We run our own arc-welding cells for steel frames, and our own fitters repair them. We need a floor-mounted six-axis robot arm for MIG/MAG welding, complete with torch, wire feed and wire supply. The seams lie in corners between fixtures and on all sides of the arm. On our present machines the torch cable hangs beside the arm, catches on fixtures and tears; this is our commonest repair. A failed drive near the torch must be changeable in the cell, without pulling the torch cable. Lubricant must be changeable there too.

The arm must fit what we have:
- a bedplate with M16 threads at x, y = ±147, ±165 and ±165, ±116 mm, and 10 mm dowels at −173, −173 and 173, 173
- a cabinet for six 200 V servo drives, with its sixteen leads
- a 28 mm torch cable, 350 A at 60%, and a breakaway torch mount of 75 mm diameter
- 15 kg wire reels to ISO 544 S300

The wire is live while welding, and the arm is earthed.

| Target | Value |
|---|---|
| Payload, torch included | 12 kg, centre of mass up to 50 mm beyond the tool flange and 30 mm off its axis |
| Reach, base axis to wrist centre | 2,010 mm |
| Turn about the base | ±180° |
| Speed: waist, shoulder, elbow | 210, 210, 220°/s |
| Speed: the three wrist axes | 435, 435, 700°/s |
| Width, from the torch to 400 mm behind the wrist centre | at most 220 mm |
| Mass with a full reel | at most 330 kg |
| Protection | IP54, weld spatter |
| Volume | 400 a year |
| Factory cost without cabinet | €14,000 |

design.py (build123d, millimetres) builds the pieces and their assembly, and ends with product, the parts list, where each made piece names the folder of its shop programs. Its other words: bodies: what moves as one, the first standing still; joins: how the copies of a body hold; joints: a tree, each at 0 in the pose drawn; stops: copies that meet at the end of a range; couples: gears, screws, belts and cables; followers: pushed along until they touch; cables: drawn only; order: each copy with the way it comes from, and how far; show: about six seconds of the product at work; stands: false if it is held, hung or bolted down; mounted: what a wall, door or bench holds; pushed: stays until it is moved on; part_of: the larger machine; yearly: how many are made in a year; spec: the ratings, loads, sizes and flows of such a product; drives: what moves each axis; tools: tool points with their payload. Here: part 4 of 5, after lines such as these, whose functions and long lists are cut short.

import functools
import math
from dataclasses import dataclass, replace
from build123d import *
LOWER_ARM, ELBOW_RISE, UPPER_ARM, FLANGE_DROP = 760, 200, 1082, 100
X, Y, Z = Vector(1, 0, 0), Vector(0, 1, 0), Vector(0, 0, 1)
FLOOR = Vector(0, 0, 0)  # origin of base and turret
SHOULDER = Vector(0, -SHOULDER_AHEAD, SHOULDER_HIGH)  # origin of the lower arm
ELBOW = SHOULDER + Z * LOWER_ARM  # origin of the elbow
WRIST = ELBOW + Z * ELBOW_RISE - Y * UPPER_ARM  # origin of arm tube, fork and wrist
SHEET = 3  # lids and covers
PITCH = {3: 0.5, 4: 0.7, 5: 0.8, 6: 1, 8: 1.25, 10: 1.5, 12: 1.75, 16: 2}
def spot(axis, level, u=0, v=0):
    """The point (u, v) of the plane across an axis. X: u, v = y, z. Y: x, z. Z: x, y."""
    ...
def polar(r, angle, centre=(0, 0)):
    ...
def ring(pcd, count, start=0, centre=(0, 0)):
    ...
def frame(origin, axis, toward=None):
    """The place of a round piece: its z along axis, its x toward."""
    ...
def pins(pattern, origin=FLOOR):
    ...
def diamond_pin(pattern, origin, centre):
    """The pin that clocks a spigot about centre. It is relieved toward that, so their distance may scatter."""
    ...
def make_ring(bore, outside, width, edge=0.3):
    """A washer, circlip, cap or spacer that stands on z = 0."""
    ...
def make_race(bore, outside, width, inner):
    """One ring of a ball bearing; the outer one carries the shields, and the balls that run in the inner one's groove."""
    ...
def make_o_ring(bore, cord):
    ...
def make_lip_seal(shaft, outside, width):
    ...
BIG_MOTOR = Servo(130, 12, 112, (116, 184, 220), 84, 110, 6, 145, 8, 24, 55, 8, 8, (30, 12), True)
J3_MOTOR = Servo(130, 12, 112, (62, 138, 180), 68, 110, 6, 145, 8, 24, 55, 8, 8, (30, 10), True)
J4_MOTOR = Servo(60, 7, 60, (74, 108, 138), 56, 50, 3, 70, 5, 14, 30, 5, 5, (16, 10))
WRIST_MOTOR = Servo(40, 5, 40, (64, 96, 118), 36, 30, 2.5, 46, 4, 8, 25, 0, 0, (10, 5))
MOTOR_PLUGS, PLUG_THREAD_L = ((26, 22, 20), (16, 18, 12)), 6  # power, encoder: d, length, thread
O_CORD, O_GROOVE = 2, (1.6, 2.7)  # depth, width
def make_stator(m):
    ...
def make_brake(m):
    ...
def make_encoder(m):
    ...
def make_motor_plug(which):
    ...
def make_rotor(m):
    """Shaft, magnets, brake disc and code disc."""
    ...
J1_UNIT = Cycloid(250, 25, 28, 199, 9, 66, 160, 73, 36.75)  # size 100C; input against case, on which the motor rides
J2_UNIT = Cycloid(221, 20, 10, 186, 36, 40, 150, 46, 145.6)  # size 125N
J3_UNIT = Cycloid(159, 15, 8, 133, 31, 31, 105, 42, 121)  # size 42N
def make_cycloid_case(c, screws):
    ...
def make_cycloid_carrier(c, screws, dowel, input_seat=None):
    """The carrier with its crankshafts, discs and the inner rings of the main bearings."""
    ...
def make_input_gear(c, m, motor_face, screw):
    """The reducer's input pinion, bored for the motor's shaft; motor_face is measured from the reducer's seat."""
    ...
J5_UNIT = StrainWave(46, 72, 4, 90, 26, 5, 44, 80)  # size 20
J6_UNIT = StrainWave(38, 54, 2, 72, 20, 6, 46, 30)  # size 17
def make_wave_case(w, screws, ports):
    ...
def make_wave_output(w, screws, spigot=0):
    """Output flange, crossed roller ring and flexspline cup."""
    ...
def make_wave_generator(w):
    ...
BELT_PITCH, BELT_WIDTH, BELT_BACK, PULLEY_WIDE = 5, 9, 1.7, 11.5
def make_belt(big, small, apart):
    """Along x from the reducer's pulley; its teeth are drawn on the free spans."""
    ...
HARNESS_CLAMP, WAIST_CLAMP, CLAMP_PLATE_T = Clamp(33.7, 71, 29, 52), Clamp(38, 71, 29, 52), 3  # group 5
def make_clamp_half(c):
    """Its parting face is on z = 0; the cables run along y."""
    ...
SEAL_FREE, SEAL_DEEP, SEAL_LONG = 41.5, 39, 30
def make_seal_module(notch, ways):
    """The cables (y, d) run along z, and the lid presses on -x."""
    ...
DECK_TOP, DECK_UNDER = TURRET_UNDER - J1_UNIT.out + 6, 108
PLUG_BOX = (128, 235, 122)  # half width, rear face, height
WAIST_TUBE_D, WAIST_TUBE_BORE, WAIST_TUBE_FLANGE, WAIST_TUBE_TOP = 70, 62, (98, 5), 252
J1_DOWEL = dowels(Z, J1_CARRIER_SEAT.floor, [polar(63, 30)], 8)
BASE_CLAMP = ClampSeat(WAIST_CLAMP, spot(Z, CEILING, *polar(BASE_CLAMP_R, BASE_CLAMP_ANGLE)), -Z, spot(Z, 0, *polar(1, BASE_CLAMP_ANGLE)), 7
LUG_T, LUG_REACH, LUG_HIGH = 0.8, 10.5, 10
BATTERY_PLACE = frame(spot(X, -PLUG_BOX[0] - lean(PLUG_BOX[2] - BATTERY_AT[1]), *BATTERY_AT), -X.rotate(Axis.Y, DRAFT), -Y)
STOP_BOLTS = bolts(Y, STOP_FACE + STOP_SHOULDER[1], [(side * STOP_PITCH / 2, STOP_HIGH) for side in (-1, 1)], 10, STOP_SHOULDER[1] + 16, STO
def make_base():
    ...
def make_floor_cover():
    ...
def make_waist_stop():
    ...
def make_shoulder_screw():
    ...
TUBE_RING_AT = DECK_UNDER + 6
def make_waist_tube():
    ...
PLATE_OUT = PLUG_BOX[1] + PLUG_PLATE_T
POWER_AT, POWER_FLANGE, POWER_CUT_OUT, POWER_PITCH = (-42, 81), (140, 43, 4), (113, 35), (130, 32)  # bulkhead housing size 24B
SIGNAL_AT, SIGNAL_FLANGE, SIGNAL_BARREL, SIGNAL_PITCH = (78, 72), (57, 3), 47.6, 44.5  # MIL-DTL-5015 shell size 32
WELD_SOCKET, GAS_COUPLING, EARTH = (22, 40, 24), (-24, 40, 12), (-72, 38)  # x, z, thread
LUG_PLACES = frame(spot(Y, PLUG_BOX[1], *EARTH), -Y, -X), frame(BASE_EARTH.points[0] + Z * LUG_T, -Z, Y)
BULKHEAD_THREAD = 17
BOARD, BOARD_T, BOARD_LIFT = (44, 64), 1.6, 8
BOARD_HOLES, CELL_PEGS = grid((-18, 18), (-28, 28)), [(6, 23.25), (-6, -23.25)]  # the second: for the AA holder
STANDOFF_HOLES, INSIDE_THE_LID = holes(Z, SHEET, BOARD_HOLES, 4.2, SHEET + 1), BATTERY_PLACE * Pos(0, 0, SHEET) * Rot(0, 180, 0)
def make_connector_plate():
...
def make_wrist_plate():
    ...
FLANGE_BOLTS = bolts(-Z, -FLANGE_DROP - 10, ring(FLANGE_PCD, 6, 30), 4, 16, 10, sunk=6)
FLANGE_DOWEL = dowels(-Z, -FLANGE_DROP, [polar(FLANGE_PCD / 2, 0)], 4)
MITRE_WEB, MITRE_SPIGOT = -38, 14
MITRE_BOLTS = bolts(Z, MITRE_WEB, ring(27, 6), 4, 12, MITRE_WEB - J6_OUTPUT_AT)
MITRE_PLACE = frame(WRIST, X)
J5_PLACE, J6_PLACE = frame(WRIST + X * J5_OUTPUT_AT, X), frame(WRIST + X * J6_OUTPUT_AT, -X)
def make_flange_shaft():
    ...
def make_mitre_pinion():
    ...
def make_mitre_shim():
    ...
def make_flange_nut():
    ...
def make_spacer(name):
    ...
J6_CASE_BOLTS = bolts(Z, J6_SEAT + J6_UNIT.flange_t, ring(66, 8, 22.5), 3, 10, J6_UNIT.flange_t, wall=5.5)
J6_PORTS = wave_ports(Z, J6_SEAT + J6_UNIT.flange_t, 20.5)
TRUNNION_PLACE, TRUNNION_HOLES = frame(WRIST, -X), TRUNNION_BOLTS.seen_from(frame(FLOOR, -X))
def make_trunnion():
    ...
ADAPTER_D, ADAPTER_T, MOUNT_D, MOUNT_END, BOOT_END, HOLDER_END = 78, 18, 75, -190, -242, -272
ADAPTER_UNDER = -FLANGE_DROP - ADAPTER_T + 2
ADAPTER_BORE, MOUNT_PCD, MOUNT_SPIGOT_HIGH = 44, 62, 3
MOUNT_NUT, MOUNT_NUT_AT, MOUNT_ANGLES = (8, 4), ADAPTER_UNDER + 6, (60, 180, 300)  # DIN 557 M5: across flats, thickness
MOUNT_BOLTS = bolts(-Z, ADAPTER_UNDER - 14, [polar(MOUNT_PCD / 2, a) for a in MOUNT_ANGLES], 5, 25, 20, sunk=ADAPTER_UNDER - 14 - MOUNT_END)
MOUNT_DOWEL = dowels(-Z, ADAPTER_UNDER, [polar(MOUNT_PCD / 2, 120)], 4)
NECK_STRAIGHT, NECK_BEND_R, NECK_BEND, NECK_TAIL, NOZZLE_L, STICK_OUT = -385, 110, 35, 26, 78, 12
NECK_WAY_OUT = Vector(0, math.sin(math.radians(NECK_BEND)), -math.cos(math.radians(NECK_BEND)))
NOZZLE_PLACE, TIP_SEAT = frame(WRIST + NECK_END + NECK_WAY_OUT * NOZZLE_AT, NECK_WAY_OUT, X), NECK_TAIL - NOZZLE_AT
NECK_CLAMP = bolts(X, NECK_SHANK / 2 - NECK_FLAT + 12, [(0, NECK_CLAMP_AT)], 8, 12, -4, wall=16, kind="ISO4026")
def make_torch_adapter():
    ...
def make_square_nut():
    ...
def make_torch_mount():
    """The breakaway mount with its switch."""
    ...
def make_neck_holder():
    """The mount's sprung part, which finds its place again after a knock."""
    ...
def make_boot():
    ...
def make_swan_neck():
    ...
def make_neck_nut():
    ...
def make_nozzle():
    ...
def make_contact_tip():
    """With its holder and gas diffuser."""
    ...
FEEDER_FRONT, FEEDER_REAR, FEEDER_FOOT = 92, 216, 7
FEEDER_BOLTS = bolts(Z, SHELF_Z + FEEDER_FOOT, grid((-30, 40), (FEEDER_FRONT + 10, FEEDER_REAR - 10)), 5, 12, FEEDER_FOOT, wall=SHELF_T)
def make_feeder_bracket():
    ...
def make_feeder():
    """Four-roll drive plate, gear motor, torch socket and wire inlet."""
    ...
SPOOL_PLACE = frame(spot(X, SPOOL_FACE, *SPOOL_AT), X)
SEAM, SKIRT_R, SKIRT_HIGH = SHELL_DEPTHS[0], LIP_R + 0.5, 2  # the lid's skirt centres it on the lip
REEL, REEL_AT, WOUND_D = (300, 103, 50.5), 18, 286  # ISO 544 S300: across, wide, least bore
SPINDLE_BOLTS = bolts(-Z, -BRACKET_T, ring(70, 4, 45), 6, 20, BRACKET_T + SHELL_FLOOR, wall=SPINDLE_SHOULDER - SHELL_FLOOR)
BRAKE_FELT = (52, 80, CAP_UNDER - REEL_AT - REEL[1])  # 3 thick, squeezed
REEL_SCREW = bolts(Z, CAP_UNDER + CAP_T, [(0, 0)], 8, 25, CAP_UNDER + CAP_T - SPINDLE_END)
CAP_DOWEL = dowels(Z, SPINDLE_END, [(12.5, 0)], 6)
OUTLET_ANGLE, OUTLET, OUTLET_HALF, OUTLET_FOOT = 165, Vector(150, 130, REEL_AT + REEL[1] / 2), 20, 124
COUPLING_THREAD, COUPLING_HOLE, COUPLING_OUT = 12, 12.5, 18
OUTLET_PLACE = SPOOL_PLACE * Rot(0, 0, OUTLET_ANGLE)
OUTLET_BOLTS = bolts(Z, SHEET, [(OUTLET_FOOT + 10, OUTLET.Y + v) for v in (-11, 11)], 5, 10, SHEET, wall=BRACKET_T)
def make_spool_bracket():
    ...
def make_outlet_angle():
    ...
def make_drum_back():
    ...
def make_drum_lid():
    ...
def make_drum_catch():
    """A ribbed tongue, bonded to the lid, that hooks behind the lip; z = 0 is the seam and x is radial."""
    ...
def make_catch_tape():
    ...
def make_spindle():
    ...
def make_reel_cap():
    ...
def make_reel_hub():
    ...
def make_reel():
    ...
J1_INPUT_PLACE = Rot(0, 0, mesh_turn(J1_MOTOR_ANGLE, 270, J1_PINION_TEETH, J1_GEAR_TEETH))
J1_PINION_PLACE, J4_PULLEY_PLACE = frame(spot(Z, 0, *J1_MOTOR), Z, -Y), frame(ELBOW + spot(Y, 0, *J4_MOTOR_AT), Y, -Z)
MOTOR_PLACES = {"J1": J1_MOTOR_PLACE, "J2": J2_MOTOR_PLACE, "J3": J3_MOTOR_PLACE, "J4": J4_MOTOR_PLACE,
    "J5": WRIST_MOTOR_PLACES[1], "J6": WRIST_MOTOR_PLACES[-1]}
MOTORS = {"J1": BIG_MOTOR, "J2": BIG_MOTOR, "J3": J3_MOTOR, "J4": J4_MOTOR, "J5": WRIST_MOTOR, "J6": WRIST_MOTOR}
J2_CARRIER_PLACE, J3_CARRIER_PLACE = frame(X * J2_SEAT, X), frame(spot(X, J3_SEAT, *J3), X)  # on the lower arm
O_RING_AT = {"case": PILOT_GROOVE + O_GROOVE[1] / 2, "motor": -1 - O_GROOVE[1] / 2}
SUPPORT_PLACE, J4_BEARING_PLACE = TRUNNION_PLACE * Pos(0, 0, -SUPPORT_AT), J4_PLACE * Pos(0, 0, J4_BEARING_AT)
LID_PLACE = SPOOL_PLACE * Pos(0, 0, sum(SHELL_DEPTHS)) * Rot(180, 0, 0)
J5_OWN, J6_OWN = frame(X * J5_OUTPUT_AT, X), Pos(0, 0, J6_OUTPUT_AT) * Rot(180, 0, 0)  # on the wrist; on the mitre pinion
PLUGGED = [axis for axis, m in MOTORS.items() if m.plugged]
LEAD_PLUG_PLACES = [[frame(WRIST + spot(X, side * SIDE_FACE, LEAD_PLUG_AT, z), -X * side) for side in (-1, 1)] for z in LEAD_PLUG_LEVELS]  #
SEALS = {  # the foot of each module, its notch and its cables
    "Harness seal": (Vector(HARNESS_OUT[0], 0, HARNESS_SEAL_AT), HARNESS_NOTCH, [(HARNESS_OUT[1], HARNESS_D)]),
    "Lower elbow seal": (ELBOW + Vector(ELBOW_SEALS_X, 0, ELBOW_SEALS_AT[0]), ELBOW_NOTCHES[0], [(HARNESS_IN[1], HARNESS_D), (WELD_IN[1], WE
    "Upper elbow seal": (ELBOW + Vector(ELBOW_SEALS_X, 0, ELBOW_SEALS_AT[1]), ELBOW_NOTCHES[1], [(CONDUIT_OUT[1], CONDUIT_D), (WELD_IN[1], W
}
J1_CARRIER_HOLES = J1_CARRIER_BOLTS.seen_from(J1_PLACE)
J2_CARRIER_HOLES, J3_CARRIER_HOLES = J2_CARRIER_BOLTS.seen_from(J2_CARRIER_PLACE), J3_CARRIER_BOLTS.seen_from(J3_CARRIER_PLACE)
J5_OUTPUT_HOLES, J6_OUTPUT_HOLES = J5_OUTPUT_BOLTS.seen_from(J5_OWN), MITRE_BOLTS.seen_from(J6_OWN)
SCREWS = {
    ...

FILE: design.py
    "J2 vent plug": [(J2_VENT, FLOOR)],
    "J3 vent plug": [(J3_VENT, ELBOW)],
    "J4 grease plug": [(port, ELBOW) for port in J4_PORTS],
    "J4 housing plug": [(plug, ELBOW) for plug in J4_HOUSING_PLUGS],
    "J5 grease plug": [(J5_PORTS, WRIST)],
    "J6 grease plug": [(J6_PORTS, TRUNNION_PLACE)],
    "Outlet screw": [(OUTLET_BOLTS, OUTLET_PLACE)],
    "J1 case screw": [(J1_CASE_BOLTS, FLOOR)],
    "J1 gear screw": [(J1_GEAR_BOLTS, J1_INPUT_PLACE)],
    "J1 pinion screw": [(J1_PINION_SCREW, FLOOR)],
    "J1 motor screw": [(J1_MOTOR_BOLTS, FLOOR)],
    "J2 case screw": [(J2_CASE_BOLTS, FLOOR)],
    "J2 motor screw": [(J2_MOTOR_BOLTS, FLOOR)],
    "J2 input screw": [(J2_INPUT_SCREW, FLOOR)],
    "Pointer screw": [(POINTER_BOLTS, FLOOR)],
    "Box lid screw": [(BOX_LID_BOLTS, FLOOR)],
    "Hose guide screw": [(GUIDE_BOLTS, FLOOR)],
    "Spool bracket screw": [(SPOOL_BRACKET_BOLTS, FLOOR)],
    "Spindle screw": [(SPINDLE_BOLTS, SPOOL_PLACE)],
    "Reel screw": [(REEL_SCREW, SPOOL_PLACE)],
    "J2 carrier screw": [(J2_CARRIER_BOLTS, SHOULDER)],
    "J3 carrier screw": [(J3_CARRIER_BOLTS, SHOULDER)],
    "Grease plug": [(plug, SHOULDER) for plug in GREASE_PLUGS],
    "Harness clamp screw": [(CLAMP_BOLTS, SHOULDER)],
    "Saddle screw": [(SADDLE_BOLTS, SHOULDER)],
    "J3 case screw": [(J3_CASE_BOLTS, ELBOW)],
    "J3 motor screw": [(J3_MOTOR_BOLTS, ELBOW)],
    "J3 input screw": [(J3_INPUT_SCREW, ELBOW)],
    "J4 case screw": [(J4_CASE_BOLTS, ELBOW)],
    "J4 set screw": [(screw, J4_PLACE) for screw in J4_SET_SCREWS],
    "J4 motor screw": [(J4_MOTOR_BOLTS, J4_MOTOR_PLACE)],
    "J4 plate screw": [(J4_PLATE_BOLTS, ELBOW)],
    "J4 pulley screw": [(J4_PULLEY_SCREW, ELBOW)],
    "Case cover screw": [(CASE_COVER_BOLTS, ELBOW)],
    "Sleeve screw": [(SLEEVE_BOLTS, ELBOW)],
    "Elbow lid screw": [(ELBOW_LID_BOLTS, ELBOW)],
    "Cable entry screw": [(CABLE_PLATE_BOLTS, ELBOW)],
    "Feeder bracket screw": [(FEEDER_BRACKET_BOLTS, ELBOW)],
    "Feeder screw": [(FEEDER_BOLTS, ELBOW)],
    "Roll screw": [(ROLL_BOLTS, ELBOW)],
    "Fork screw": [(FORK_BOLTS, WRIST)],
    "Right side screw": [(SIDE_BOLTS[0], WRIST)],
    "Left side screw": [(SIDE_BOLTS[1], WRIST)],
    "Right cover screw": [(COVER_BOLTS[1], WRIST)],
    "Left cover screw": [(COVER_BOLTS[-1], WRIST)],
    "J5 plate screw": [(MOTOR_PLATE_BOLTS[1], WRIST)],
    "J6 plate screw": [(MOTOR_PLATE_BOLTS[-1], WRIST)],
    "J5 motor screw": [(WRIST_MOTOR_BOLTS, MOTOR_PLACES["J5"])],
    "J6 motor screw": [(WRIST_MOTOR_BOLTS, MOTOR_PLACES["J6"])],
    "Pulley screw": [(PULLEY_SCREW, place) for place in PULLEY_PLACES],
    "J5 case screw": [(J5_CASE_BOLTS, WRIST)],
    "J5 output screw": [(J5_OUTPUT_BOLTS, WRIST)],
    "Trunnion screw": [(TRUNNION_BOLTS, WRIST)],
    "J6 case screw": [(J6_CASE_BOLTS, TRUNNION_PLACE)],
    "Mitre screw": [(MITRE_BOLTS, MITRE_PLACE)],
    "Wrist plate screw": [(WRIST_PLATE_BOLTS, WRIST)],
    "Wrist grease plug": [(plug, WRIST) for plug in WRIST_PLUGS],
    "Adapter screw": [(FLANGE_BOLTS, WRIST)],
    "Mount screw": [(MOUNT_BOLTS, WRIST)],
    "Neck screw": [(NECK_CLAMP, WRIST)],
}
DOWELS = {
    "Case dowel": (CASE_DOWELS, ELBOW), "Fork dowel": (FORK_DOWEL, WRIST), "Flange dowel": (FLANGE_DOWEL, WRIST),
    "Mount dowel": (MOUNT_DOWEL, WRIST), "Cap dowel": (CAP_DOWEL, SPOOL_PLACE),
}
DIAMOND_PINS = {  # with the centre of the spigot that each clocks
    "J1 dowel": (J1_DOWEL, FLOOR, (0, 0)), "J2 dowel": (J2_DOWEL, SHOULDER, (0, 0)), "J3 dowel": (J3_DOWEL, SHOULDER, J3),
    "Roll dowel": (ROLL_DOWEL, ELBOW, J4),
}


def screws(name):
    return [screw for pattern, origin in SCREWS[name] for screw in pattern.screws(origin)]


def seal(name):
    foot, notch, ways = SEALS[name]
    return Pos(foot) * make_seal_module(notch, ways)


def motor_plugs(which):
    return [MOTOR_PLACES[axis] * frame(MOTORS[axis].mouths[which], X) * make_motor_plug(which) for axis in PLUGGED]


def o_ring(pilot):
    return make_o_ring(pilot - 3, O_CORD)


def face_ring(c):
    return Pos(0, 0, O_GROOVE[0] / 2 - c.out) * make_o_ring(c.face_ring, O_CORD)


if __name__ == "__main__":
    clamp_half, saddle, pulley, motor_plate, side_cover = make_clamp_half(HARNESS_CLAMP), make_saddle(), make_pulley(), make_motor_plate(), make_side_cover()
    core_plug, grommet = make_core_plug(), make_grommet(WELD_CABLE_D, GROMMET_HOLE[1])
    buffer, shoulder_buffer = make_buffer(BUFFER, BUFFER_STUDS[0]), make_buffer(SHOULDER_BUFFER, SHOULDER_STUDS[0])
    drum_catch, catch_tape = make_drum_catch(), make_catch_tape()
    assembly = Compound(children=[
        # Base
        make_base(),  # Base-1
        make_waist_tube(),  # Waist tube-1
        Pos(0, 0, TUBE_RING_AT) * o_ring(WAIST_TUBE_D),  # Waist tube O-ring-1
        *BASE_CLAMP.halves(),  # Waist clamp half
        BASE_CLAMP.cover(),  # Waist clamp plate-1
        make_floor_cover(),  # Floor cover-1
        make_waist_stop(),  # Waist stop-1
        *[place * make_shoulder_screw() for place in STOP_BOLTS.places()],  # Stop screw
        *[place * make_lug() for place in LUG_PLACES],  # Earth lug
        LUG_PLACES[0] * Pos(0, 0, LUG_T) * make_nut(6, 10, 5.2),  # Earth nut-1
        make_connector_plate(),  # Connector plate-1
        frame(spot(Y, PLATE_OUT, *POWER_AT), Y) * make_power_socket(),  # Power socket-1
        frame(spot(Y, PLATE_OUT, *SIGNAL_AT), Y) * make_signal_socket(),  # Signal socket-1
        frame(spot(Y, PLATE_OUT, *WELD_SOCKET[:2]), Y) * make_bulkhead(WELD_SOCKET[2], 20),  # Weld socket-1
        frame(spot(Y, PLUG_BOX[1], *WELD_SOCKET[:2]), -Y) * make_nut(WELD_SOCKET[2], 30, 6),  # Weld socket nut-1
        frame(spot(Y, PLATE_OUT, *GAS_COUPLING[:2]), Y) * make_bulkhead(GAS_COUPLING[2], 18),  # Gas coupling-1
        frame(spot(Y, PLUG_BOX[1], *GAS_COUPLING[:2]), -Y) * make_nut(GAS_COUPLING[2], 17, 5),  # Gas coupling nut-1
        BATTERY_PLACE * make_battery_lid(),  # Battery lid-1
        *[INSIDE_THE_LID * Pos(*at) * make_ring(3, 4.2, BOARD_LIFT, 0) for at in BOARD_HOLES],  # Standoff
        INSIDE_THE_LID * Pos(0, 0, BOARD_LIFT) * make_battery_board(),  # Battery board-1
        # Waist
        J1_PLACE * make_cycloid_case(J1_UNIT, J1_CASE_BOLTS.seen_from(J1_PLACE)),  # J1 reducer case-1
        J1_PLACE * make_cycloid_carrier(J1_UNIT, J1_CARRIER_HOLES, J1_DOWEL.seen_from(J1_PLACE).turned_over(), J1_INPUT_SEAT),  # J1 reducer carrier-1
        J1_INPUT_PLACE * make_j1_input(),  # J1 reducer input-1
        J1_PLACE * Pos(0, 0, O_RING_AT["case"]) * o_ring(J1_UNIT.pilot),  # J1 O-ring-1
        J1_PLACE * face_ring(J1_UNIT),  # J1 face O-ring-1
        J1_INPUT_PLACE * make_j1_gear(),  # J1 gear-1
        J1_PINION_PLACE * make_j1_pinion(),  # J1 pinion-1
        frame(spot(Z, J1_WASHER_AT, *J1_MOTOR), -Z) * make_ring(*J1_WASHER),  # J1 pinion washer-1
        Pos(0, 0, WAIST_SEAL_SEAT.floor) * Rot(180, 0, 0) * make_lip_seal(*WAIST_SEAL),  # Waist seal-1
        make_turret(),  # Turret-1
        make_pointer(),  # Waist pointer-1
        make_waist_entry(),  # Waist entry-1
        *[stud.places()[0] * shoulder_buffer for stud in SHOULDER_STUDS],  # Shoulder buffer
        seal("Harness seal"),  # Harness seal-1
        make_box_lid(),  # Box lid-1
        *[place * grommet for place in (frame(spot(X, CABLE_BOX_FACE, *LID_GROMMET), -X), frame(spot(Z, GUIDE_TOP, *GUIDE_EYE), -Z))],  # Grommet
        make_hose_guide(),  # Hose guide-1
        *[frame(head + X * GUIDE_BOLTS.grip, X) * make_lock_nut() for head in GUIDE_BOLTS.points],  # Hose guide nut
        # Motors
        MOTOR_PLACES["J1"] * make_stator(MOTORS["J1"]),  # J1 motor stator-1
        MOTOR_PLACES["J1"] * make_rotor(MOTORS["J1"]),  # J1 motor rotor-1
        MOTOR_PLACES["J1"] * make_brake(MOTORS["J1"]),  # J1 motor brake-1
        MOTOR_PLACES["J1"] * make_encoder(MOTORS["J1"]),  # J1 motor encoder-1
        MOTOR_PLACES["J2"] * make_stator(MOTORS["J2"]),  # J2 motor stator-1
        MOTOR_PLACES["J2"] * make_rotor(MOTORS["J2"]),  # J2 motor rotor-1
        MOTOR_PLACES["J2"] * make_brake(MOTORS["J2"]),  # J2 motor brake-1
        MOTOR_PLACES["J2"] * make_encoder(MOTORS["J2"]),  # J2 motor encoder-1
        MOTOR_PLACES["J3"] * make_stator(MOTORS["J3"]),  # J3 motor stator-1
        MOTOR_PLACES["J3"] * make_rotor(MOTORS["J3"]),  # J3 motor rotor-1
        MOTOR_PLACES["J3"] * make_brake(MOTORS["J3"]),  # J3 motor brake-1
        MOTOR_PLACES["J3"] * make_encoder(MOTORS["J3"]),  # J3 motor encoder-1
        MOTOR_PLACES["J4"] * make_stator(MOTORS["J4"]),  # J4 motor stator-1
        MOTOR_PLACES["J4"] * make_rotor(MOTORS["J4"]),  # J4 motor rotor-1
        MOTOR_PLACES["J4"] * make_brake(MOTORS["J4"]),  # J4 motor brake-1
        MOTOR_PLACES["J4"] * make_encoder(MOTORS["J4"]),  # J4 motor encoder-1
        MOTOR_PLACES["J5"] * make_stator(MOTORS["J5"]),  # J5 motor stator-1
        MOTOR_PLACES["J5"] * make_rotor(MOTORS["J5"]),  # J5 motor rotor-1
        MOTOR_PLACES["J5"] * make_brake(MOTORS["J5"]),  # J5 motor brake-1
        MOTOR_PLACES["J5"] * make_encoder(MOTORS["J5"]),  # J5 motor encoder-1
        MOTOR_PLACES["J6"] * make_stator(MOTORS["J6"]),  # J6 motor stator-1
        MOTOR_PLACES["J6"] * Rot(0, 0, 180) * make_rotor(MOTORS["J6"]),  # J6 motor rotor-1
        MOTOR_PLACES["J6"] * make_brake(MOTORS["J6"]),  # J6 motor brake-1
        MOTOR_PLACES["J6"] * make_encoder(MOTORS["J6"]),  # J6 motor encoder-1
        *[MOTOR_PLACES[axis] * Pos(0, 0, O_RING_AT["motor"]) * o_ring(BIG_MOTOR.pilot) for axis in ("J1", "J2", "J3")],  # Motor O-ring
        *motor_plugs(0),  # Power plug
        *motor_plugs(1),  # Encoder plug
        # Shoulder and lower arm
        J2_PLACE * make_cycloid_case(J2_UNIT, J2_CASE_BOLTS.seen_from(J2_PLACE)),  # J2 reducer case-1
        J2_PLACE * make_cycloid_carrier(J2_UNIT, J2_CARRIER_HOLES, J2_DOWEL.seen_from(J2_CARRIER_PLACE).turned_over()),  # J2 reducer carrier-1
        frame(J2_PLACE.position, X, -Z) * make_input_gear(J2_UNIT, BIG_MOTOR, J2_MOTOR_FACE - J2_SEAT, J2_INPUT_SCREW),  # J2 reducer input-1
        J2_PLACE * Pos(0, 0, O_RING_AT["case"]) * o_ring(J2_UNIT.pilot),  # J2 O-ring-1
        J2_PLACE * face_ring(J2_UNIT),  # J2 face O-ring-1
        Pos(SHOULDER) * make_lower_arm(),  # Lower arm-1
        *[frame(SHOULDER + spot(X, hole.floor + 4, *hole.centre), X) * core_plug for hole in CORE_HOLES],  # Core plug
        *[stud.places(SHOULDER)[0] * buffer for stud in BUFFER_STUDS],  # Buffer
        *[frame(SHOULDER + Vector(CLAMP_PAD_FACE - CLAMP_HALF, 0, z), way) * clamp_half for way in (X, -X) for z in CLAMP_LEVELS],  # Harness clamp half
        Pos(SHOULDER) * make_hose_rail(),  # Hose rail-1
        *[frame(SHOULDER + Vector(RAIL_FACE - RAIL_T, 0, z), -X) * saddle for z in SADDLE_LEVELS],  # Hose saddle
        # Elbow
        J3_PLACE * make_cycloid_case(J3_UNIT, J3_CASE_BOLTS.seen_from(frame(X * J3_SEAT, X))),  # J3 reducer case-1
        J3_PLACE * make_cycloid_carrier(J3_UNIT, J3_CARRIER_HOLES, J3_DOWEL.seen_from(J3_CARRIER_PLACE).turned_over()),  # J3 reducer carrier-1
        frame(J3_PLACE.position, X, -Y) * make_input_gear(J3_UNIT, J3_MOTOR, J3_MOTOR_FACE - J3_SEAT, J3_INPUT_SCREW),  # J3 reducer input-1
        J3_PLACE * Pos(0, 0, O_RING_AT["case"]) * o_ring(J3_UNIT.pilot),  # J3 O-ring-1
        J3_PLACE * face_ring(J3_UNIT),  # J3 face O-ring-1
        Pos(ELBOW) * make_elbow(),  # Elbow housing-1
        Pos(ELBOW) * make_elbow_lid(),  # Elbow lid-1
        seal("Lower elbow seal"),  # Lower elbow seal-1
        seal("Upper elbow seal"),  # Upper elbow seal-1
        Pos(ELBOW) * make_cable_entry(),  # Cable entry-1
        J4_PLACE * make_j4_case(),  # J4 reducer case-1
        J4_PLACE * make_j4_output(),  # J4 reducer output-1
        J4_PLACE * make_j4_generator(),  # J4 wave generator-1
        J4_PLACE * make_j4_drive_tube(),  # J4 drive tube-1
        J4_PLACE * make_j4_belt_flange(),  # J4 belt flange-1
        J4_PLACE * Pos(0, 0, J4_BELT_FROM + (PULLEY_WIDE - BELT_WIDTH) / 2) * make_belt(*J4_TEETH, J4_MOTOR_AT[0]),  # J4 belt-1
        J4_PULLEY_PLACE * make_j4_pulley(),  # J4 pulley-1
        J4_PULLEY_PLACE * Pos(0, 0, J4_WASHER_AT) * make_ring(*J4_WASHER),  # J4 pulley washer-1
        J4_PLATE_PLACE * make_j4_motor_plate(),  # J4 motor plate-1
        J4_BEARING_PLACE * make_race(*J4_BEARING, True),  # J4 bearing inner-1
        J4_BEARING_PLACE * make_race(*J4_BEARING, False),  # J4 bearing outer-1
        Pos(ELBOW) * make_case_cover(),  # Gear case cover-1
        J4_PLACE * make_roll_sleeve(),  # Roll sleeve-1
        Pos(ELBOW) * make_feeder_bracket(),  # Feeder bracket-1
        Pos(ELBOW) * make_feeder(),  # Wire feeder-1
        # Upper arm
        Pos(WRIST) * make_arm_tube(),  # Arm tube-1
        *[Pos(WRIST - X * shift) * side_cover for shift in (0, 2 * SIDE_FACE + SHEET)],  # Side cover
        *[place * make_lead_plug(0) for place in LEAD_PLUG_PLACES[0]],  # Lead plug
        *[place * make_lead_plug(1) for place in LEAD_PLUG_PLACES[1]],  # Encoder lead plug
        Pos(WRIST) * make_fork(),  # Fork-1
        Pos(WRIST) * make_lead_grommet(),  # Lead grommet-1
        Pos(WRIST) * make_belt_cover(1),  # Right belt cover-1
        Pos(WRIST) * make_belt_cover(-1),  # Left belt cover-1
        *[place * motor_plate for place in WRIST_MOTOR_PLACES.values()],  # Motor plate
        *[place * pulley for place in PULLEY_PLACES],  # Pulley
        belt_place(1) * make_wrist_belt(1),  # J5 belt-1
        belt_place(-1) * make_wrist_belt(-1),  # J6 belt-1
        J5_PLACE * make_wave_case(J5_UNIT, J5_CASE_BOLTS.seen_from(J5_OWN), J5_PORTS.seen_from(J5_OWN)),  # J5 reducer case-1
        J5_PLACE * make_wave_output(J5_UNIT, J5_OUTPUT_HOLES),  # J5 reducer output-1
        J5_PLACE * make_wave_generator(J5_UNIT),  # J5 wave generator-1
        TRUNNION_PLACE * make_trunnion(),  # Trunnion-1
        SUPPORT_PLACE * make_race(*SUPPORT_BEARING, True),  # J5 bearing inner-1
        SUPPORT_PLACE * make_race(*SUPPORT_BEARING, False),  # J5 bearing outer-1
        J6_PLACE * make_wave_case(J6_UNIT, *(b.seen_from(Pos(0, 0, -J6_OUTPUT_AT)) for b in (J6_CASE_BOLTS, J6_PORTS))),  # J6 reducer case-1
        J6_PLACE * make_wave_output(J6_UNIT, J6_OUTPUT_HOLES, MITRE_SPIGOT),  # J6 reducer output-1
        J6_PLACE * make_wave_generator(J6_UNIT),  # J6 wave generator-1
        MITRE_PLACE * make_mitre_pinion(),  # Mitre pinion-1
        MITRE_PLACE * make_mitre_shim(),  # Mitre shim-1

        # Wrist and torch
        Pos(WRIST) * make_wrist_housing(),  # Wrist housing-1
        frame(WRIST + X * DRIVER_WAY.mouth, X) * make_ring(0, DRIVER_WAY.d + 0.7, 3.5),  # Sealing cap-1
        Pos(WRIST) * make_wrist_sleeve(),  # Wrist sleeve-1
        Pos(WRIST) * make_x_ring(),  # X-ring-1
        Pos(WRIST) * make_flange_shaft(),  # Flange shaft-1
        *[Pos(WRIST + Z * z) * make_race(*J6_BEARING, True) for z in J6_BEARINGS_AT],  # J6 bearing inner
        *[Pos(WRIST + Z * z) * make_race(*J6_BEARING, False) for z in J6_BEARINGS_AT],  # J6 bearing outer
        Pos(WRIST + Z * (J6_BEARINGS_AT[1] + J6_BEARING[2])) * make_spacer("Inner spacer"),  # Inner spacer-1
        Pos(WRIST + Z * (J6_BEARINGS_AT[1] + J6_BEARING[2])) * make_spacer("Outer spacer"),  # Outer spacer-1
        Pos(WRIST) * make_flange_nut(),  # Flange nut-1
        Pos(WRIST) * make_bearing_shim(),  # Bearing shim-1
        Pos(WRIST) * make_wrist_plate(),  # Wrist plate-1
        Pos(WRIST + Z * (J6_SEAL_SEAT.floor - J6_SEAL[2])) * make_lip_seal(*J6_SEAL),  # Flange seal-1
        Pos(WRIST) * make_torch_adapter(),  # Torch adapter-1
        *[Pos(WRIST + Z * MOUNT_NUT_AT) * Rot(0, 0, angle) * Pos(MOUNT_PCD / 2, 0) * make_square_nut() for angle in MOUNT_ANGLES],  # Mount nut
        Pos(WRIST) * make_torch_mount(),  # Torch mount-1
        Pos(WRIST) * make_neck_holder(),  # Neck holder-1
        Pos(WRIST) * make_boot(),  # Boot-1
        Pos(WRIST) * make_swan_neck(),  # Swan neck-1
        Pos(WRIST) * make_neck_nut(),  # Neck nut-1
        NOZZLE_PLACE * make_contact_tip(),  # Contact tip-1
        NOZZLE_PLACE * make_nozzle(),  # Gas nozzle-1
        # Wire drum
        make_spool_bracket(),  # Spool bracket-1
        SPOOL_PLACE * make_drum_back(),  # Drum back-1
        OUTLET_PLACE * make_outlet_angle(),  # Outlet angle-1
        OUTLET_PLACE * frame(OUTLET + X * SHEET, X) * make_bulkhead(COUPLING_THREAD, COUPLING_OUT),  # Conduit coupling-1
        OUTLET_PLACE * frame(OUTLET, -X) * make_nut(COUPLING_THREAD, 17, 5),  # Conduit coupling nut-1
        LID_PLACE * make_drum_lid(),  # Drum lid-1
        *[SPOOL_PLACE * Pos(0, 0, SEAM) * Rot(0, 0, angle) * drum_catch for angle in (180, 0)],  # Drum catch
        *[SPOOL_PLACE * Pos(0, 0, SEAM) * Rot(0, 0, angle) * catch_tape for angle in (180, 0)],  # Catch tape
        SPOOL_PLACE * make_spindle(),  # Spindle-1
        SPOOL_PLACE * make_reel_hub(),  # Reel hub-1
        SPOOL_PLACE * Pos(0, 0, REEL_AT) * make_reel(),  # Wire reel-1
        SPOOL_PLACE * Pos(0, 0, REEL_AT + REEL[1]) * make_ring(*BRAKE_FELT),  # Brake felt-1
        SPOOL_PLACE * make_reel_cap(),  # Reel cap-1
        # Dowels and screws
        diamond_pin(*DIAMOND_PINS["J1 dowel"]),  # J1 dowel-1
        diamond_pin(*DIAMOND_PINS["J2 dowel"]),  # J2 dowel-1
        diamond_pin(*DIAMOND_PINS["J3 dowel"]),  # J3 dowel-1
        *pins(*DOWELS["Case dowel"]),  # Case dowel
        diamond_pin(*DIAMOND_PINS["Roll dowel"]),  # Roll dowel-1
        *pins(*DOWELS["Fork dowel"]),  # Fork dowel
        *pins(*DOWELS["Flange dowel"]),  # Flange dowel
        *pins(*DOWELS["Mount dowel"]),  # Mount dowel
        *pins(*DOWELS["Cap dowel"]),  # Cap dowel
        *screws("Anchor bolt"),  # Anchor bolt
        *screws("J1 carrier screw"),  # J1 carrier screw
        *screws("Waist tube screw"),  # Waist tube screw
        *screws("Connector plate screw"),  # Connector plate screw
        *screws("Power socket screw"),  # Power socket screw
        *screws("Signal socket screw"),  # Signal socket screw
        *screws("Floor cover screw"),  # Floor cover screw
        *screws("Deck plug"),  # Deck plug
        *screws("Battery lid screw"),  # Battery lid screw
        *screws("Earth screw"),  # Earth screw
        *screws("Base earth screw"),  # Base earth screw
        *screws("Board screw"),  # Board screw
        *screws("Waist clamp screw"),  # Waist clamp screw
        *screws("Waist entry screw"),  # Waist entry screw
        *screws("J1 grease plug"),  # J1 grease plug
        *screws("J1 drain plug"),  # J1 drain plug
        *screws("J2 vent plug"),  # J2 vent plug
        *screws("J3 vent plug"),  # J3 vent plug
        *screws("J4 grease plug"),  # J4 grease plug
        *screws("J4 housing plug"),  # J4 housing plug
        *screws("J5 grease plug"),  # J5 grease plug
        *screws("J6 grease plug"),  # J6 grease plug
        *screws("Outlet screw"),  # Outlet screw
        *screws("J1 case screw"),  # J1 case screw
        *screws("J1 gear screw"),  # J1 gear screw
        *screws("J1 pinion screw"),  # J1 pinion screw
        *screws("J1 motor screw"),  # J1 motor screw
        *screws("J2 case screw"),  # J2 case screw
        *screws("J2 motor screw"),  # J2 motor screw
        *screws("J2 input screw"),  # J2 input screw
        *screws("Pointer screw"),  # Pointer screw
        *screws("Box lid screw"),  # Box lid screw
        *screws("Hose guide screw"),  # Hose guide screw
        *screws("Spool bracket screw"),  # Spool bracket screw
        *screws("Spindle screw"),  # Spindle screw
        *screws("Reel screw"),  # Reel screw
        *screws("J2 carrier screw"),  # J2 carrier screw
        *screws("J3 carrier screw"),  # J3 carrier screw
        *screws("Grease plug"),  # Grease plug
        *screws("Harness clamp screw"),  # Harness clamp screw
        *screws("Saddle screw"),  # Saddle screw
        *screws("J3 case screw"),  # J3 case screw
        *screws("J3 motor screw"),  # J3 motor screw
        *screws("J3 input screw"),  # J3 input screw
        *screws("J4 case screw"),  # J4 case screw
        *screws("J4 set screw"),  # J4 set screw
        *screws("J4 motor screw"),  # J4 motor screw
        *screws("J4 plate screw"),  # J4 plate screw
        *screws("J4 pulley screw"),  # J4 pulley screw
        *screws("Case cover screw"),  # Case cover screw
        *screws("Sleeve screw"),  # Sleeve screw
        *screws("Elbow lid screw"),  # Elbow lid screw
        *screws("Cable entry screw"),  # Cable entry screw
        *screws("Feeder bracket screw"),  # Feeder bracket screw
        *screws("Feeder screw"),  # Feeder screw
        *screws("Roll screw"),  # Roll screw
        *screws("Fork screw"),  # Fork screw
        *screws("Right side screw"),  # Right side screw
        *screws("Left side screw"),  # Left side screw
        *screws("Right cover screw"),  # Right cover screw
        *screws("Left cover screw"),  # Left cover screw
        *screws("J5 plate screw"),  # J5 plate screw
        *screws("J6 plate screw"),  # J6 plate screw
        *screws("J5 motor screw"),  # J5 motor screw
        *screws("J6 motor screw"),  # J6 motor screw
        *screws("Pulley screw"),  # Pulley screw
        *screws("J5 case screw"),  # J5 case screw
        *screws("J5 output screw"),  # J5 output screw
        *screws("Trunnion screw"),  # Trunnion screw
        *screws("J6 case screw"),  # J6 case screw
        *screws("Mitre screw"),  # Mitre screw
        *screws("Wrist plate screw"),  # Wrist plate screw
        *screws("Wrist grease plug"),  # Wrist grease plug
        *screws("Adapter screw"),  # Adapter screw
        *screws("Mount screw"),  # Mount screw
        *screws("Neck screw"),  # Neck screw
    ])

# ---------------------------------------------------------------- Cables
# The cabinet is left out. Its rails, all through the sockets on the base:
#   six servo channels, 200 V three-phase, fused in the cabinet, by the power socket: J1 and J2 18 A (56 A peak, 6 mm2, poles of 70 A),
#     J3 9.3 A (28 A, 2.5 mm2, poles of 40 A), J4 2.5 A (9.3 A, 0.75 mm2), J5 and J6 1.6 A (5.9 A, 0.34 mm2), these on nine poles of 10 A;
#     each power lead carries U, V, W, its brake's pair and PE, which earths the motor and the link that it is bolted to
#   protective earth, 6 mm2, from the power socket's frame to the connector plate's stud, where the leads' PE cores end, and on to the base
#   24 V 4 A for the six brakes, one output each, on twelve poles of 10 A; the cabinet's two-channel stop circuit cuts torque and drops them
#   5 V 1.5 A and a serial pair for each encoder, by the signal socket; the battery board gives them 3.6 V when that is off
#   24 V 4 A for the feeder's motor and gas valve, and a 24 V input for the torch mount's collision switch, by the signal socket
#   welding current, 350 A at 60%, by the weld socket and 70 mm2 to the feeder, then by the torch cable; the work is the return;
#     the wire is live with it, and is kept from the earthed arm by the reel's hub and cap, drum, conduit, coupling and torch adapter
#   shielding gas, 25 l/min, by the gas coupling to the feeder, then inside the torch cable
# All are robot cables for 180 degrees of twist a metre.
def route(body, origin, *points):
    """Stops of a cable on one body: a point, or a point and the way that it runs there."""
    return [(body, origin + Vector(p[:3]), Vector(p[3]) if len(p) > 3 else None) for p in points]


def aimed(stops):
    """The same stops, each with its way."""
    points = [stop[1] for stop in stops]
    return [(body, point, (way or (points[k + 1] - point).normalized() + (point - points[k - 1]).normalized()).normalized())
        for k, (body, point, way) in enumerate(stops)]


def cable(d, stops, finish="black rubber"):
    through = [[body, [round(v, 1) for v in point], [round(v, 3) for v in way]] for body, point, way in aimed(stops)]
    return {"d": d, "finish": finish, "through": through}


def beside(stops, a, b):
    """The stops of a lead that keeps its place in a bundle; the last runs upward, and there the place is x = a, y = b."""
    side, laid = X, []
    for body, point, way in aimed(stops)[::-1]:
        side = (side - way * side.dot(way)).normalized()
        laid.insert(0, (body, point + side * a + way.cross(side) * b, way))
    return laid


def shifted(stops, u, v):
    return [(body, point + Vector(u, v, 0), way) for body, point, way in stops]


# From its clamp the bundle lies once round the base's floor and rises through the waist: over a metre is free to twist
CLAMP_WAY = BASE_CLAMP.along.cross(Z)
LOOP = ((134, -5, 85), (140, -45, 76), (141, -90, 62), (141, -135, 48), (141, -180, 37), (141, -220, 32), (133, -244, 31),
    (107, -264, 31), (70, -283, 36), (31, -303, 57))  # radius, angle, z
WAIST_LOOP = ([("base", BASE_CLAMP.centre + CLAMP_WAY * along, CLAMP_WAY) for along in (-15, 15)]
    + route("base", FLOOR, *((*polar(r, angle), z) for r, angle, z in LOOP), (0, 0, DECK_UNDER + 10, Z)))
POWER_BACK, SIGNAL_BACK = PLATE_OUT - 22, PLATE_OUT - 16
PLATE_ENDS = {  # where each lead starts behind the connector plate
    "weld": (WELD_SOCKET[0], PLATE_OUT - BULKHEAD_THREAD, WELD_SOCKET[1]), "gas": (GAS_COUPLING[0], PLATE_OUT - BULKHEAD_THREAD, GAS_COUPLING[1]),
    **{f"J{k + 1} power": (POWER_AT[0] + u, POWER_BACK, POWER_AT[1]) for k, u in enumerate((-36, -16, 4, 20, 32, 42))},
    **{name: (u, SIGNAL_BACK, v) for name, (u, v) in zip((*(f"J{k + 1} encoder" for k in range(6)), "feeder", "torch switch"), ring(30, 8, 0, SIGNAL_AT))},
}


def through_the_waist(name):
    """From the connector plate through clamp, loop and waist tube, and out of the entry plate."""
    _, a, b = LEADS[name]
    entry = [(WAIST_SPREAD * a, WAIST_SPREAD * b, z, Z) for z in (TUB_FLOOR, WAIST_ENTRY_TOP)]
    return route("base", FLOOR, (*PLATE_ENDS[name], -Y)) + beside(WAIST_LOOP, a, b) + route("turret", FLOOR, *entry)


def into(axis, body, which):
    """The last stop of a motor's power (0) or encoder (1) lead."""
    m, own = MOTORS[axis], Plane(MOTOR_PLACES[axis])
    return [(body, own.from_local_coords(m.mouths[which] + X * m.plugged * MOTOR_PLUGS[which][1]), -own.x_dir)]


def turret_lead(axis, which, *points):
    name = f"{axis} {('power', 'encoder')[which]}"
    return cable(LEADS[name][0], through_the_waist(name) + route("turret", FLOOR, *points) + into(axis, "turret", which))


def in_the_seal(body, origin, at, level):
    return route(body, origin, *((*at, level + along, Z) for along in (0, SEAL_LONG)))


# The harness is gripped at turret, lower arm and elbow. It bows to the rear between them, by what J2 and J3 need at the ends of their ranges
CLAMP_X = CLAMP_PAD_FACE - CLAMP_HALF
HARNESS = (
    in_the_seal("turret", FLOOR, HARNESS_OUT, HARNESS_SEAL_AT)
    + route("lower arm", SHOULDER, (-216, 122, -79), (-240, 104, 15), (-230, 30, 117),
        *((CLAMP_X, 0, z + dz, Z) for z in CLAMP_LEVELS for dz in (-15, 15)), (-172, 52, 629), (-164, 52, 687))
    + route("elbow", ELBOW, (-160, 32, -29), (-150, -70, 69))
    + in_the_seal("elbow", ELBOW, HARNESS_IN, ELBOW_SEALS_AT[0])
)


def to_the_elbow(name):
    """From the connector plate through waist, harness and elbow, and out of its way in the entry frame."""
    (y, high), (_, a, b) = ENTRY_WAYS[name], LEADS[name]
    u, v, gap, low = 0.9 * (a + 7), 0.9 * (b + 1), -106 + 0.7 * (y + 82), high - 108
    tub = route("turret", FLOOR, (WAIST_SPREAD * a - 30, b - 3, 294, -X), (-110, v - 24, 280 + u), (-160, v - 36, 280 + u, -X))
    box = route("elbow", ELBOW, (u - 148, v - 86, 176, Z), (u / 2 - 123, (gap + v - 84) / 2, 200 - u / 2, X), (-98, gap + 3, 176, -Z))
    neck = route("elbow", ELBOW, (-70, gap, 140 + low), (-40, gap, 126 + low), (0, (gap + y) / 2, high + 4),
        (J3_MOTOR_FACE - 6, y, high, X), (J3_MOTOR_FACE + ENTRY_T, y, high, X))
    return through_the_waist(name) + tub + beside(HARNESS, u, v) + box + neck


def elbow_lead(name, beyond, finish="black rubber"):
    return cable(LEADS[name][0], to_the_elbow(name) + beyond, finish)


def through_the_roll(u, v):
    """From the entry frame round the belt case, and through the roll sleeve into the arm tube."""
    behind = route("elbow", ELBOW, (118 + u / 4, -32, 106 + v / 3, Y), (108 + u / 4, 20, 112 + v / 3), (84, 62, 168 + v),
        (42 + u / 2, 70, ELBOW_RISE + v, -X), (u, COVER_BACK + 8, ELBOW_RISE + v, -Y))
    return behind + route("upper arm", WRIST, (u, TUBE_REAR - 10, v, -Y))


def wrist_leads(axis, which, bore):
    """The harness's lead as far as its plug, and the motor's flying lead from there."""
    own = Plane(LEAD_PLUG_PLACES[which][axis == "J6"])
    rear, front = ([("upper arm", own.from_local_coords((end * LEAD_PLUG_L / 2, 0, LEAD_PLUG_SIDES[which] / 2 + 1)), -Y)] for end in (1, -1))
    name, x = f"{axis} {('power', 'encoder')[which]}", LEAD_SLITS[axis][which]
    root = route("upper arm", WRIST, (bore[0], TUBE_MOUTH.floor + 6, bore[1], -Y), (bore[0], FORK_FLOOR - 6, bore[1], -Y),
        (x, LEAD_WAY_Y + 18, 8, -Y), (x, LEAD_WAY_Y, BRIDGE_UNDER - 2, Z), (x, LEAD_WAY_Y, BRIDGE_UNDER + 7, Z))
    return elbow_lead(name, through_the_roll(*bore) + rear), cable(LEADS[name][0], front + root + into(axis, "upper arm", which))


def at_the_outlet(x, y=OUTLET.Y):
    own = Plane(OUTLET_PLACE)
    return [("turret", own.from_local_coords((x, y, OUTLET.Z)), own.x_dir)]


def on_lug(place, way):
    own = Plane(place)
    return [("base", own.from_local_coords((LUG_REACH, 0, LUG_HIGH)), own.z_dir * way)]


# The torch cable slides in the arm. Its high arch and its wave in the tube hold the 100 that J5 takes up when it tilts back
TORCH_WAVE = route("upper arm", WRIST, (0, 768, 34, -Y), (0, 596, -34, -Y))
TORCH_ARCH = (route("upper arm", WRIST, (0, TUBE_MOUTH.floor + 4, 0, -Y), (0, FORK_FLOOR, 0, -Y), (0, 306, -26, -Y), (0, 222, 14), (0, 88, 92, -Y))
    + route("wrist", WRIST, (0, 0, 4, -Z), (0, 0, ROOF - 14, -Z)))
# The conduit rises from the floor of the turret's box in one bend, which runs on through the harness seal
CONDUIT_BEND_R, CONDUIT_ASIDE = 100, CONDUIT_OUT[1] - HARNESS_IN[1]
CONDUIT_BEND_AT = (HARNESS_OUT[0] - CONDUIT_D / 2 + CONDUIT_BEND_R, CABLE_BOX_ROOM[0][1] + CONDUIT_D / 2 + 1 + CONDUIT_BEND_R)  # x, z
CONDUIT_BEND = [(x, HARNESS_OUT[1] + CONDUIT_ASIDE, z, spot(Y, 0, *polar(1, angle - 90)))
    for angle in (270, 240, 210, 180) for x, z in [polar(CONDUIT_BEND_R, angle, CONDUIT_BEND_AT)]]
# Welding cable and conduit go through the elbow's box, and cross over the lower arm's plane where that arm never comes
CONDUIT = (  # its bends are of about 100 radius or more, so that the wire runs
    at_the_outlet(OUTLET.X + SHEET + COUPLING_OUT)
    + route("turret", FLOOR, (184, -44, 342), (104, -76, 334), (-10, -44, 286), *CONDUIT_BEND)
    + beside(HARNESS, 0, CONDUIT_ASIDE)[2:] + in_the_seal("elbow", ELBOW, CONDUIT_OUT, ELBOW_SEALS_AT[1])
    + route("elbow", ELBOW, (-124, -50, 328), (-74, 16, 380), (-60, 120, 396), (-58, FEEDER_REAR + 12, 392, Y),
        (-29, FEEDER_REAR + 112, 296, (0.3, 0, -1)), (0, FEEDER_REAR + 12, ELBOW_RISE, -Y))
)
WELD_CABLE = (
    through_the_waist("weld") + route("turret", FLOOR, (-54, 8, 316, -X), (-130, -4, 292), (CABLE_BOX_FACE + 8, *LID_GROMMET, -X))
    + route("turret", FLOOR, (CABLE_BOX_FACE - SHEET, *LID_GROMMET, -X), (*GUIDE_EYE, GUIDE_TOP - 8, Z))
    + route("lower arm", SHOULDER, (-292, 126, -102), (-322, 94, -6), (-292, 26, 94),
        *((RAIL_FACE - RAIL_T - WELD_CABLE_D / 2 - 0.5, 0, z, Z) for z in SADDLE_LEVELS), (-256, 14, 548), (-266, 58, 610), (-236, 104, 684))
    + route("elbow", ELBOW, (-194, 84, 6), (-164, -8, 58))
    + [stop for level in ELBOW_SEALS_AT for stop in in_the_seal("elbow", ELBOW, WELD_IN, level)]
    + route("elbow", ELBOW, (-112, -30, 312), (-50, 28, 324), (-8, 88, 288), (3, FEEDER_FRONT + 11, ELBOW_RISE + 19, -Z))
)
ON_THE_BOARD = INSIDE_THE_LID * Pos(15, -12, BOARD_LIFT + BOARD_T + 7)
CABLES = [
    turret_lead("J1", 0, (14, -26, 330), (-4, -42, 390)),
    turret_lead("J1", 1, (14, 6, 330), (6, -14, 430)),
    turret_lead("J2", 0, (28, -46, 320), (110, -116, 346)),
    turret_lead("J2", 1, (44, -34, 316), (128, -100, 344), (188, -132, 390)),
    elbow_lead("J3 power", route("elbow", ELBOW, (130, -116, 86), (150, -134, 36)) + into("J3", "elbow", 0)),
    elbow_lead("J3 encoder", route("elbow", ELBOW, (150, -88, 88), (200, -98, 30)) + into("J3", "elbow", 1)),
    elbow_lead("J4 power", route("elbow", ELBOW, (114, -104, 128)) + into("J4", "elbow", 0)),
    elbow_lead("J4 encoder", route("elbow", ELBOW, (120, -124, 112), (126, -150, 134)) + into("J4", "elbow", 1)),
    *wrist_leads("J5", 0, (-19, 8)), *wrist_leads("J5", 1, (-20, 2)), *wrist_leads("J6", 0, (19, 8)), *wrist_leads("J6", 1, (20, 2)),
    elbow_lead("torch switch", through_the_roll(19, -6) + shifted(TORCH_WAVE + TORCH_ARCH, 16.5, 0)
        + route("flange", WRIST, (16.5, 0, ADAPTER_UNDER - 20, -Z)), "grey rubber"),
    elbow_lead("feeder", route("elbow", ELBOW, (120, -36, 98, Y), (108, 90, 124), (28, 140, 150, -X))),
    elbow_lead("gas", route("elbow", ELBOW, (126, -30, 106, Y), (110, 110, 128), (28, 170, 144, -X)), "blue plastic"),
    cable(HARNESS_D, HARNESS, "grey fabric"),  # the sleeve round the leads
    cable(WELD_CABLE_D, WELD_CABLE),
    cable(28, route("elbow", ELBOW, (0, FEEDER_FRONT - 4, ELBOW_RISE, -Y), (0, ROLL_FACE, ELBOW_RISE, -Y))
        + TORCH_WAVE + TORCH_ARCH + route("flange", WRIST, (0, 0, MOUNT_END + 16, -Z))),
    cable(CONDUIT_D, CONDUIT),
    cable(1.2, at_the_outlet(14, WOUND_D / 2) + at_the_outlet(OUTLET.X + SHEET - BULKHEAD_THREAD), "copper"),
    cable(1.2, [("flange", (NOZZLE_PLACE * Pos(0, 0, z)).position, NECK_WAY_OUT) for z in (NOZZLE_L - 6, NOZZLE_L + STICK_OUT)], "copper"),
    cable(4, [("base", ON_THE_BOARD.position, X)]  # with a loop, for the lid to be drawn out
        + route("base", FLOOR, (-84, 184, 56), (-66, 160, 58, -Y), (-44, 142, 60, X), (40, 180, 60), (SIGNAL_AT[0], SIGNAL_BACK, SIGNAL_AT[1], Y))),
    cable(5, route("base", FLOOR, (POWER_AT[0] - 48, POWER_BACK, POWER_AT[1] - 10, -Y), (-88, 196, 54, -Z)) + on_lug(LUG_PLACES[0], -1), "green plastic"),
    cable(5, on_lug(LUG_PLACES[0], 1) + route("base", FLOOR, (-86, 150, 60), (-70, 76, 68)) + on_lug(LUG_PLACES[1], -1), "green plastic"),
]


# ---------------------------------------------------------------- Product
BLUE, BLACK = "#0a55b4 paint", "black paint"
IRON, CAST_ALU, ALU, STEEL, GEAR_STEEL = "ductile iron", "aluminium A356", "aluminium 6061-T6", "mild steel S235", "case-hardening steel 16MnCr5"
WEAR_STEEL = "wear steel 450 HB"
MADE = {
    IRON: {"Base": BLUE, "Turret": BLUE, "Lower arm": BLUE},
    CAST_ALU: {"Elbow housing": BLUE, "Arm tube": BLUE, "Fork": BLUE, "Wrist housing": BLUE, "Right belt cover": BLUE, "Left belt cover": BLUE},
    ALU: {"Gear case cover": BLUE, "Side cover": BLUE, "Elbow lid": BLUE, "Wrist plate": "#cfc6a8 anodised aluminium",
        **dict.fromkeys(("Floor cover", "Pulley", "J4 pulley", "J4 drive tube", "J4 belt flange", "Spindle", "Roll sleeve"), "aluminium")},
    STEEL: {"Connector plate": BLUE, "Battery lid": BLUE, "Box lid": BLUE, "Feeder bracket": BLUE, "Hose rail": BLACK,
        "Hose guide": BLACK, "Spool bracket": BLACK, "Outlet angle": BLACK,
        "J4 motor plate": "blackened steel", "Motor plate": "zinc steel"},
    WEAR_STEEL: {"Waist stop": "zinc steel"},
    "steel C45": {"Waist pointer": BLUE, **dict.fromkeys(("Waist tube", "Trunnion", "Wrist sleeve"), "blackened steel"),
        **dict.fromkeys(("Inner spacer", "Outer spacer", "Flange nut"), "steel")},
    GEAR_STEEL: {name: "steel" for name in ("J1 gear", "J1 pinion", "Mitre pinion", "Flange shaft")},
    "phenolic laminate": dict.fromkeys(("Torch adapter", "Reel cap"), "#2a1a14 plastic"),
    "stainless spring steel 301": {"Mitre shim": "steel", "Bearing shim": "steel"},
    "PA12": {"Hose saddle": "black plastic", "Drum catch": "#26262a plastic"},
    "acetal (POM)": {"Reel hub": "black plastic"},
    "ABS": {"Drum back": "#26262a plastic", "Drum lid": "#26262a plastic"},
    "FR4": {"Battery board": "green plastic"},
}
MOTOR_TYPES = {  # name with rated torque and top speed, grams
    BIG_MOTOR: ("AC servo motor 200 V 3 kW, 9.8 Nm, 6,000 rpm, with 24 V brake and 23-bit absolute encoder", 13000),
    J3_MOTOR: ("AC servo motor 200 V 1.5 kW, 4.9 Nm, 6,000 rpm, with 24 V brake and 23-bit absolute encoder", 8500),
    J4_MOTOR: ("AC servo motor 200 V 400 W, 1.27 Nm, 6,000 rpm, with 24 V brake and 23-bit absolute encoder", 1800),
    WRIST_MOTOR: ("AC servo motor 200 V 150 W, 0.48 Nm, 6,000 rpm, with 24 V brake, 23-bit absolute encoder and flying leads", 800),
}
BLACK_SCREWS = ("Roll", "cover", "side", " case", "carrier", "input", "output", "gear", "pinion", "Mitre", "Pulley", "pulley", "Trunnion", "Fork", "Pointer")
TORCH_MOUNT = "breakaway torch mount 350 A with collision switch 24 V and keyed neck holder"
MOTOR_PARTS = {"stator": 0.55, "rotor": 0.22, "brake": 0.19, "encoder": 0.04}  # shares of the mass


def bought(name, finish, grams, material="steel", **more):
    return {"bought": name, "finish": finish, "material": material, "grams": grams, **more}


def thread(male, d, pitch, start, end, origin=FLOOR, way=Z):
    return {"male": male, "d": d, "pitch": pitch, "from": list(origin + way * start), "to": list(origin + way * end)}


def motor_pieces(axis):
    m, (name, grams) = MOTORS[axis], MOTOR_TYPES[MOTORS[axis]]
    finishes = {"rotor": "steel", "encoder": "aluminium" if axis == "J3" else BLACK}
    pieces = {f"{axis} motor {part}": bought(name, finishes.get(part, BLACK), round(grams * share)) for part, share in MOTOR_PARTS.items()}
    if m.end_screw:
        pieces[f"{axis} motor rotor"]["threads"] = m.end_thread.threads()
    if m.plugged:
        for part, mouth, plug in zip(("brake", "encoder"), m.mouths, MOTOR_PLUGS):
            pieces[f"{axis} motor {part}"]["threads"] = [thread(False, plug[2], 1, 0, -PLUG_THREAD_L - 2, mouth, X)]
    return pieces


def unit(name, **parts):
    """The parts of one bought unit: piece_name=(grams, patterns of tapped holes)."""
    return {part.replace("_", " "): bought(name, "steel", grams,
            **({"threads": [hole for pattern in tapped for hole in pattern.threads()]} if any(tapped) else {}))
        for part, (grams, *tapped) in parts.items()}


BOUGHT = {
    **{name: piece for axis in MOTORS for name, piece in motor_pieces(axis).items()},
    **unit("hollow cycloidal reducer size 100C, 36.75:1, 980 Nm, with main bearings", J1_reducer_case=(8000, None),
        J1_reducer_carrier=(10500, J1_CARRIER_HOLES), J1_reducer_input=(1000, J1_GEAR_BOLTS)),
    **unit("cycloidal reducer size 125N, 145.6:1, 1,225 Nm, with main bearings", J2_reducer_case=(5200, None),
        J2_reducer_carrier=(8200, J2_CARRIER_HOLES), J2_reducer_input=(600, None)),
    **unit("cycloidal reducer size 42N, 121:1, 412 Nm, with main bearings", J3_reducer_case=(2300, None),
        J3_reducer_carrier=(3500, J3_CARRIER_HOLES), J3_reducer_input=(500, None)),
    **unit("sealed large-bore strain wave reducer size 32, 50:1, 70 Nm, with crossed roller bearing and two grease ports",
        J4_reducer_case=(1900, J4_CASE_BOLTS.seen_from(J4_OWN), *(port.seen_from(J4_OWN) for port in J4_PORTS)),
        J4_reducer_output=(1600, ROLL_BOLTS.seen_from(J4_OWN)), J4_wave_generator=(900, None)),
    **unit("strain wave reducer size 20, 80:1, 34 Nm, with crossed roller bearing and two grease ports",
        J5_reducer_case=(380, J5_PORTS.seen_from(J5_OWN)),
        J5_reducer_output=(400, J5_OUTPUT_HOLES), J5_wave_generator=(140, None)),
    **unit("strain wave reducer size 17, 30:1, 8.8 Nm, with crossed roller bearing and two grease ports",
        J6_reducer_case=(200, J6_PORTS.seen_from(Pos(0, 0, -J6_OUTPUT_AT))),
        J6_reducer_output=(200, J6_OUTPUT_HOLES), J6_wave_generator=(80, None)),
    **unit("shielded ball bearing 6813-ZZ, 65 x 85 x 10", J4_bearing_inner=(50, None), J4_bearing_outer=(76, None)),
    **unit("sealed ball bearing 6812-2RS, 60 x 78 x 10", J5_bearing_inner=(42, None), J5_bearing_outer=(62, None)),
    **unit("angular contact ball bearing 71813 AC, P4, for universal matching, 65 x 85 x 10", J6_bearing_inner=(50, None), J6_bearing_outer=(76, None)),
    **{name: {"bought": f"ORING {pilot - 3}x{O_CORD}"} for name,
        pilot in (("J1 O-ring", J1_UNIT.pilot), ("J2 O-ring", J2_UNIT.pilot), ("J3 O-ring", J3_UNIT.pilot),
            ("Motor O-ring", BIG_MOTOR.pilot), ("Waist tube O-ring", WAIST_TUBE_D))},
    **{f"J{k + 1} face O-ring": {"bought": f"ORING {c.face_ring}x{O_CORD}"} for k, c in enumerate((J1_UNIT, J2_UNIT, J3_UNIT))},
    "Waist seal": bought("radial shaft seal 70 x 85 x 8", "black rubber", 20, "rubber NBR"),
    "Flange seal": bought("radial shaft seal G 70 x 78 x 5", "black rubber", 7, "rubber NBR"),
    "X-ring": bought("X-ring AS568-033, 50.52 x 1.78", "black rubber", 1, "rubber NBR"),
    "Sealing cap": bought("sealing cap VK 40", "black rubber", 6, "rubber NBR"),
    "J1 pinion washer": bought("washer ISO 7094 for M8", "zinc steel", 13),
    "J4 pulley washer": bought("washer ISO 7094 for M5", "zinc steel", 4),
    "J4 belt": bought(f"toothed belt HTD {J4_BELT}-5M-9", "black rubber", 15, "rubber CR"),
    "J5 belt": bought(f"toothed belt HTD {BELT_LENGTHS[1]}-5M-9", "black rubber", 28, "rubber CR"),
    "J6 belt": bought(f"toothed belt HTD {BELT_LENGTHS[-1]}-5M-9", "black rubber", 24, "rubber CR"),
    "Core plug": bought("core plug DIN 443, 50", BLUE, 22),
    **{name: bought(f"polyurethane buffer {d} x {length} with M8 stud", "black rubber", d, "rubber PU", threads=[thread(True, 8, PITCH[8], 0, -stud.depth)])
        for name, (d, length), stud in (("Buffer", BUFFER, BUFFER_STUDS[0]), ("Shoulder buffer", SHOULDER_BUFFER, SHOULDER_STUDS[0]))},
    "Stop screw": bought("shoulder screw ISO 7379, 12 x 12, M10", "blackened steel", 36,
        threads=[thread(True, STOP_BOLTS.d, PITCH[STOP_BOLTS.d], -STOP_BOLTS.grip, -STOP_BOLTS.depth)]),
    **{name: bought(f"half of a cable clamp DIN 3015-1, group 5, {c.bore}", "black plastic", 18, "PP")
        for name, c in (("Harness clamp half", HARNESS_CLAMP), ("Waist clamp half", WAIST_CLAMP))},
    "Waist clamp plate": bought("cover plate DIN 3015-1, group 5", "zinc steel", 48),
    "Waist entry": bought("split cable entry plate IP65 with gasket and strain relief, for 16 leads", "black plastic", 90, "PA6-GF30"),
    **{name: bought(f"split cable sealing module {wide} x {SEAL_FREE} x {SEAL_LONG}, for {' and '.join(str(d) for _, d in ways)}", "black rubber", wide, "rubber NBR")
        for name, (_, notch, ways) in SEALS.items() for wide in [notch[1][0] - notch[0][0]]},
    "Lead grommet": bought("slit cable grommet of sponge rubber, 24 x 82, for four leads", "black rubber", 6, "foam"),
    "Lead plug": bought("keyed in-line plug and socket, 6 poles, 250 V 7 A, in a self-adhesive clip", "black plastic", 8, "PA6-GF30"),
    "Encoder lead plug": bought("keyed in-line plug and socket, 9 poles, 50 V 3 A, in a self-adhesive clip", "black plastic", 10, "PA6-GF30"),
    **{name: bought(f"keyed screw-on motor plug, {rating}", "nickel", grams, "brass", threads=[thread(True, plug[2], 1, 0, -PLUG_THREAD_L)])
        for name, rating, grams, plug in zip(("Power plug", "Encoder plug"), ("500 V 60 A", "50 V 3 A"), (60, 20), MOTOR_PLUGS)},
    "Mount nut": bought("square nut DIN 557 M5", "zinc steel", 1.3, threads=[thread(False, MOUNT_BOLTS.d, PITCH[MOUNT_BOLTS.d], 0, MOUNT_NUT[1])]),
    "Earth lug": bought("ring terminal M6 for 10 mm2, angled", "tin", 2, "copper"),
    "Earth nut": {"bought": "ISO4032 M6"},
    "Hose guide nut": {"bought": "ISO10511 M4"},
    "Grommet": bought("cable grommet 17 x 24", "black rubber", 4, "rubber EPDM"),
    "Conduit coupling": bought("insulated bulkhead quick coupling for wire conduit", "black plastic", 12, "PA6-GF30",
        threads=[thread(True, COUPLING_THREAD, 1, 0, -BULKHEAD_THREAD)]),
    "Conduit coupling nut": bought("plastic lock nut M12 x 1", "black plastic", 1, "PA6-GF30", threads=[thread(False, COUPLING_THREAD, 1, 0, 5)]),
    "Cable entry": bought("cable entry frame IP65 with split inserts", "black plastic", 60, "PA6-GF30"),
    "Power socket": bought("keyed modular bulkhead socket size 24B, IP65, 400 V: 6 poles of 70 A, 3 of 40 A, 29 of 10 A, and a leading earth for 6 mm2",
        "aluminium", 420, "aluminium"),
    "Signal socket": bought("keyed panel socket MIL-DTL-5015 size 32, 54 poles, 50 V 5 A", "aluminium", 100, "aluminium"),
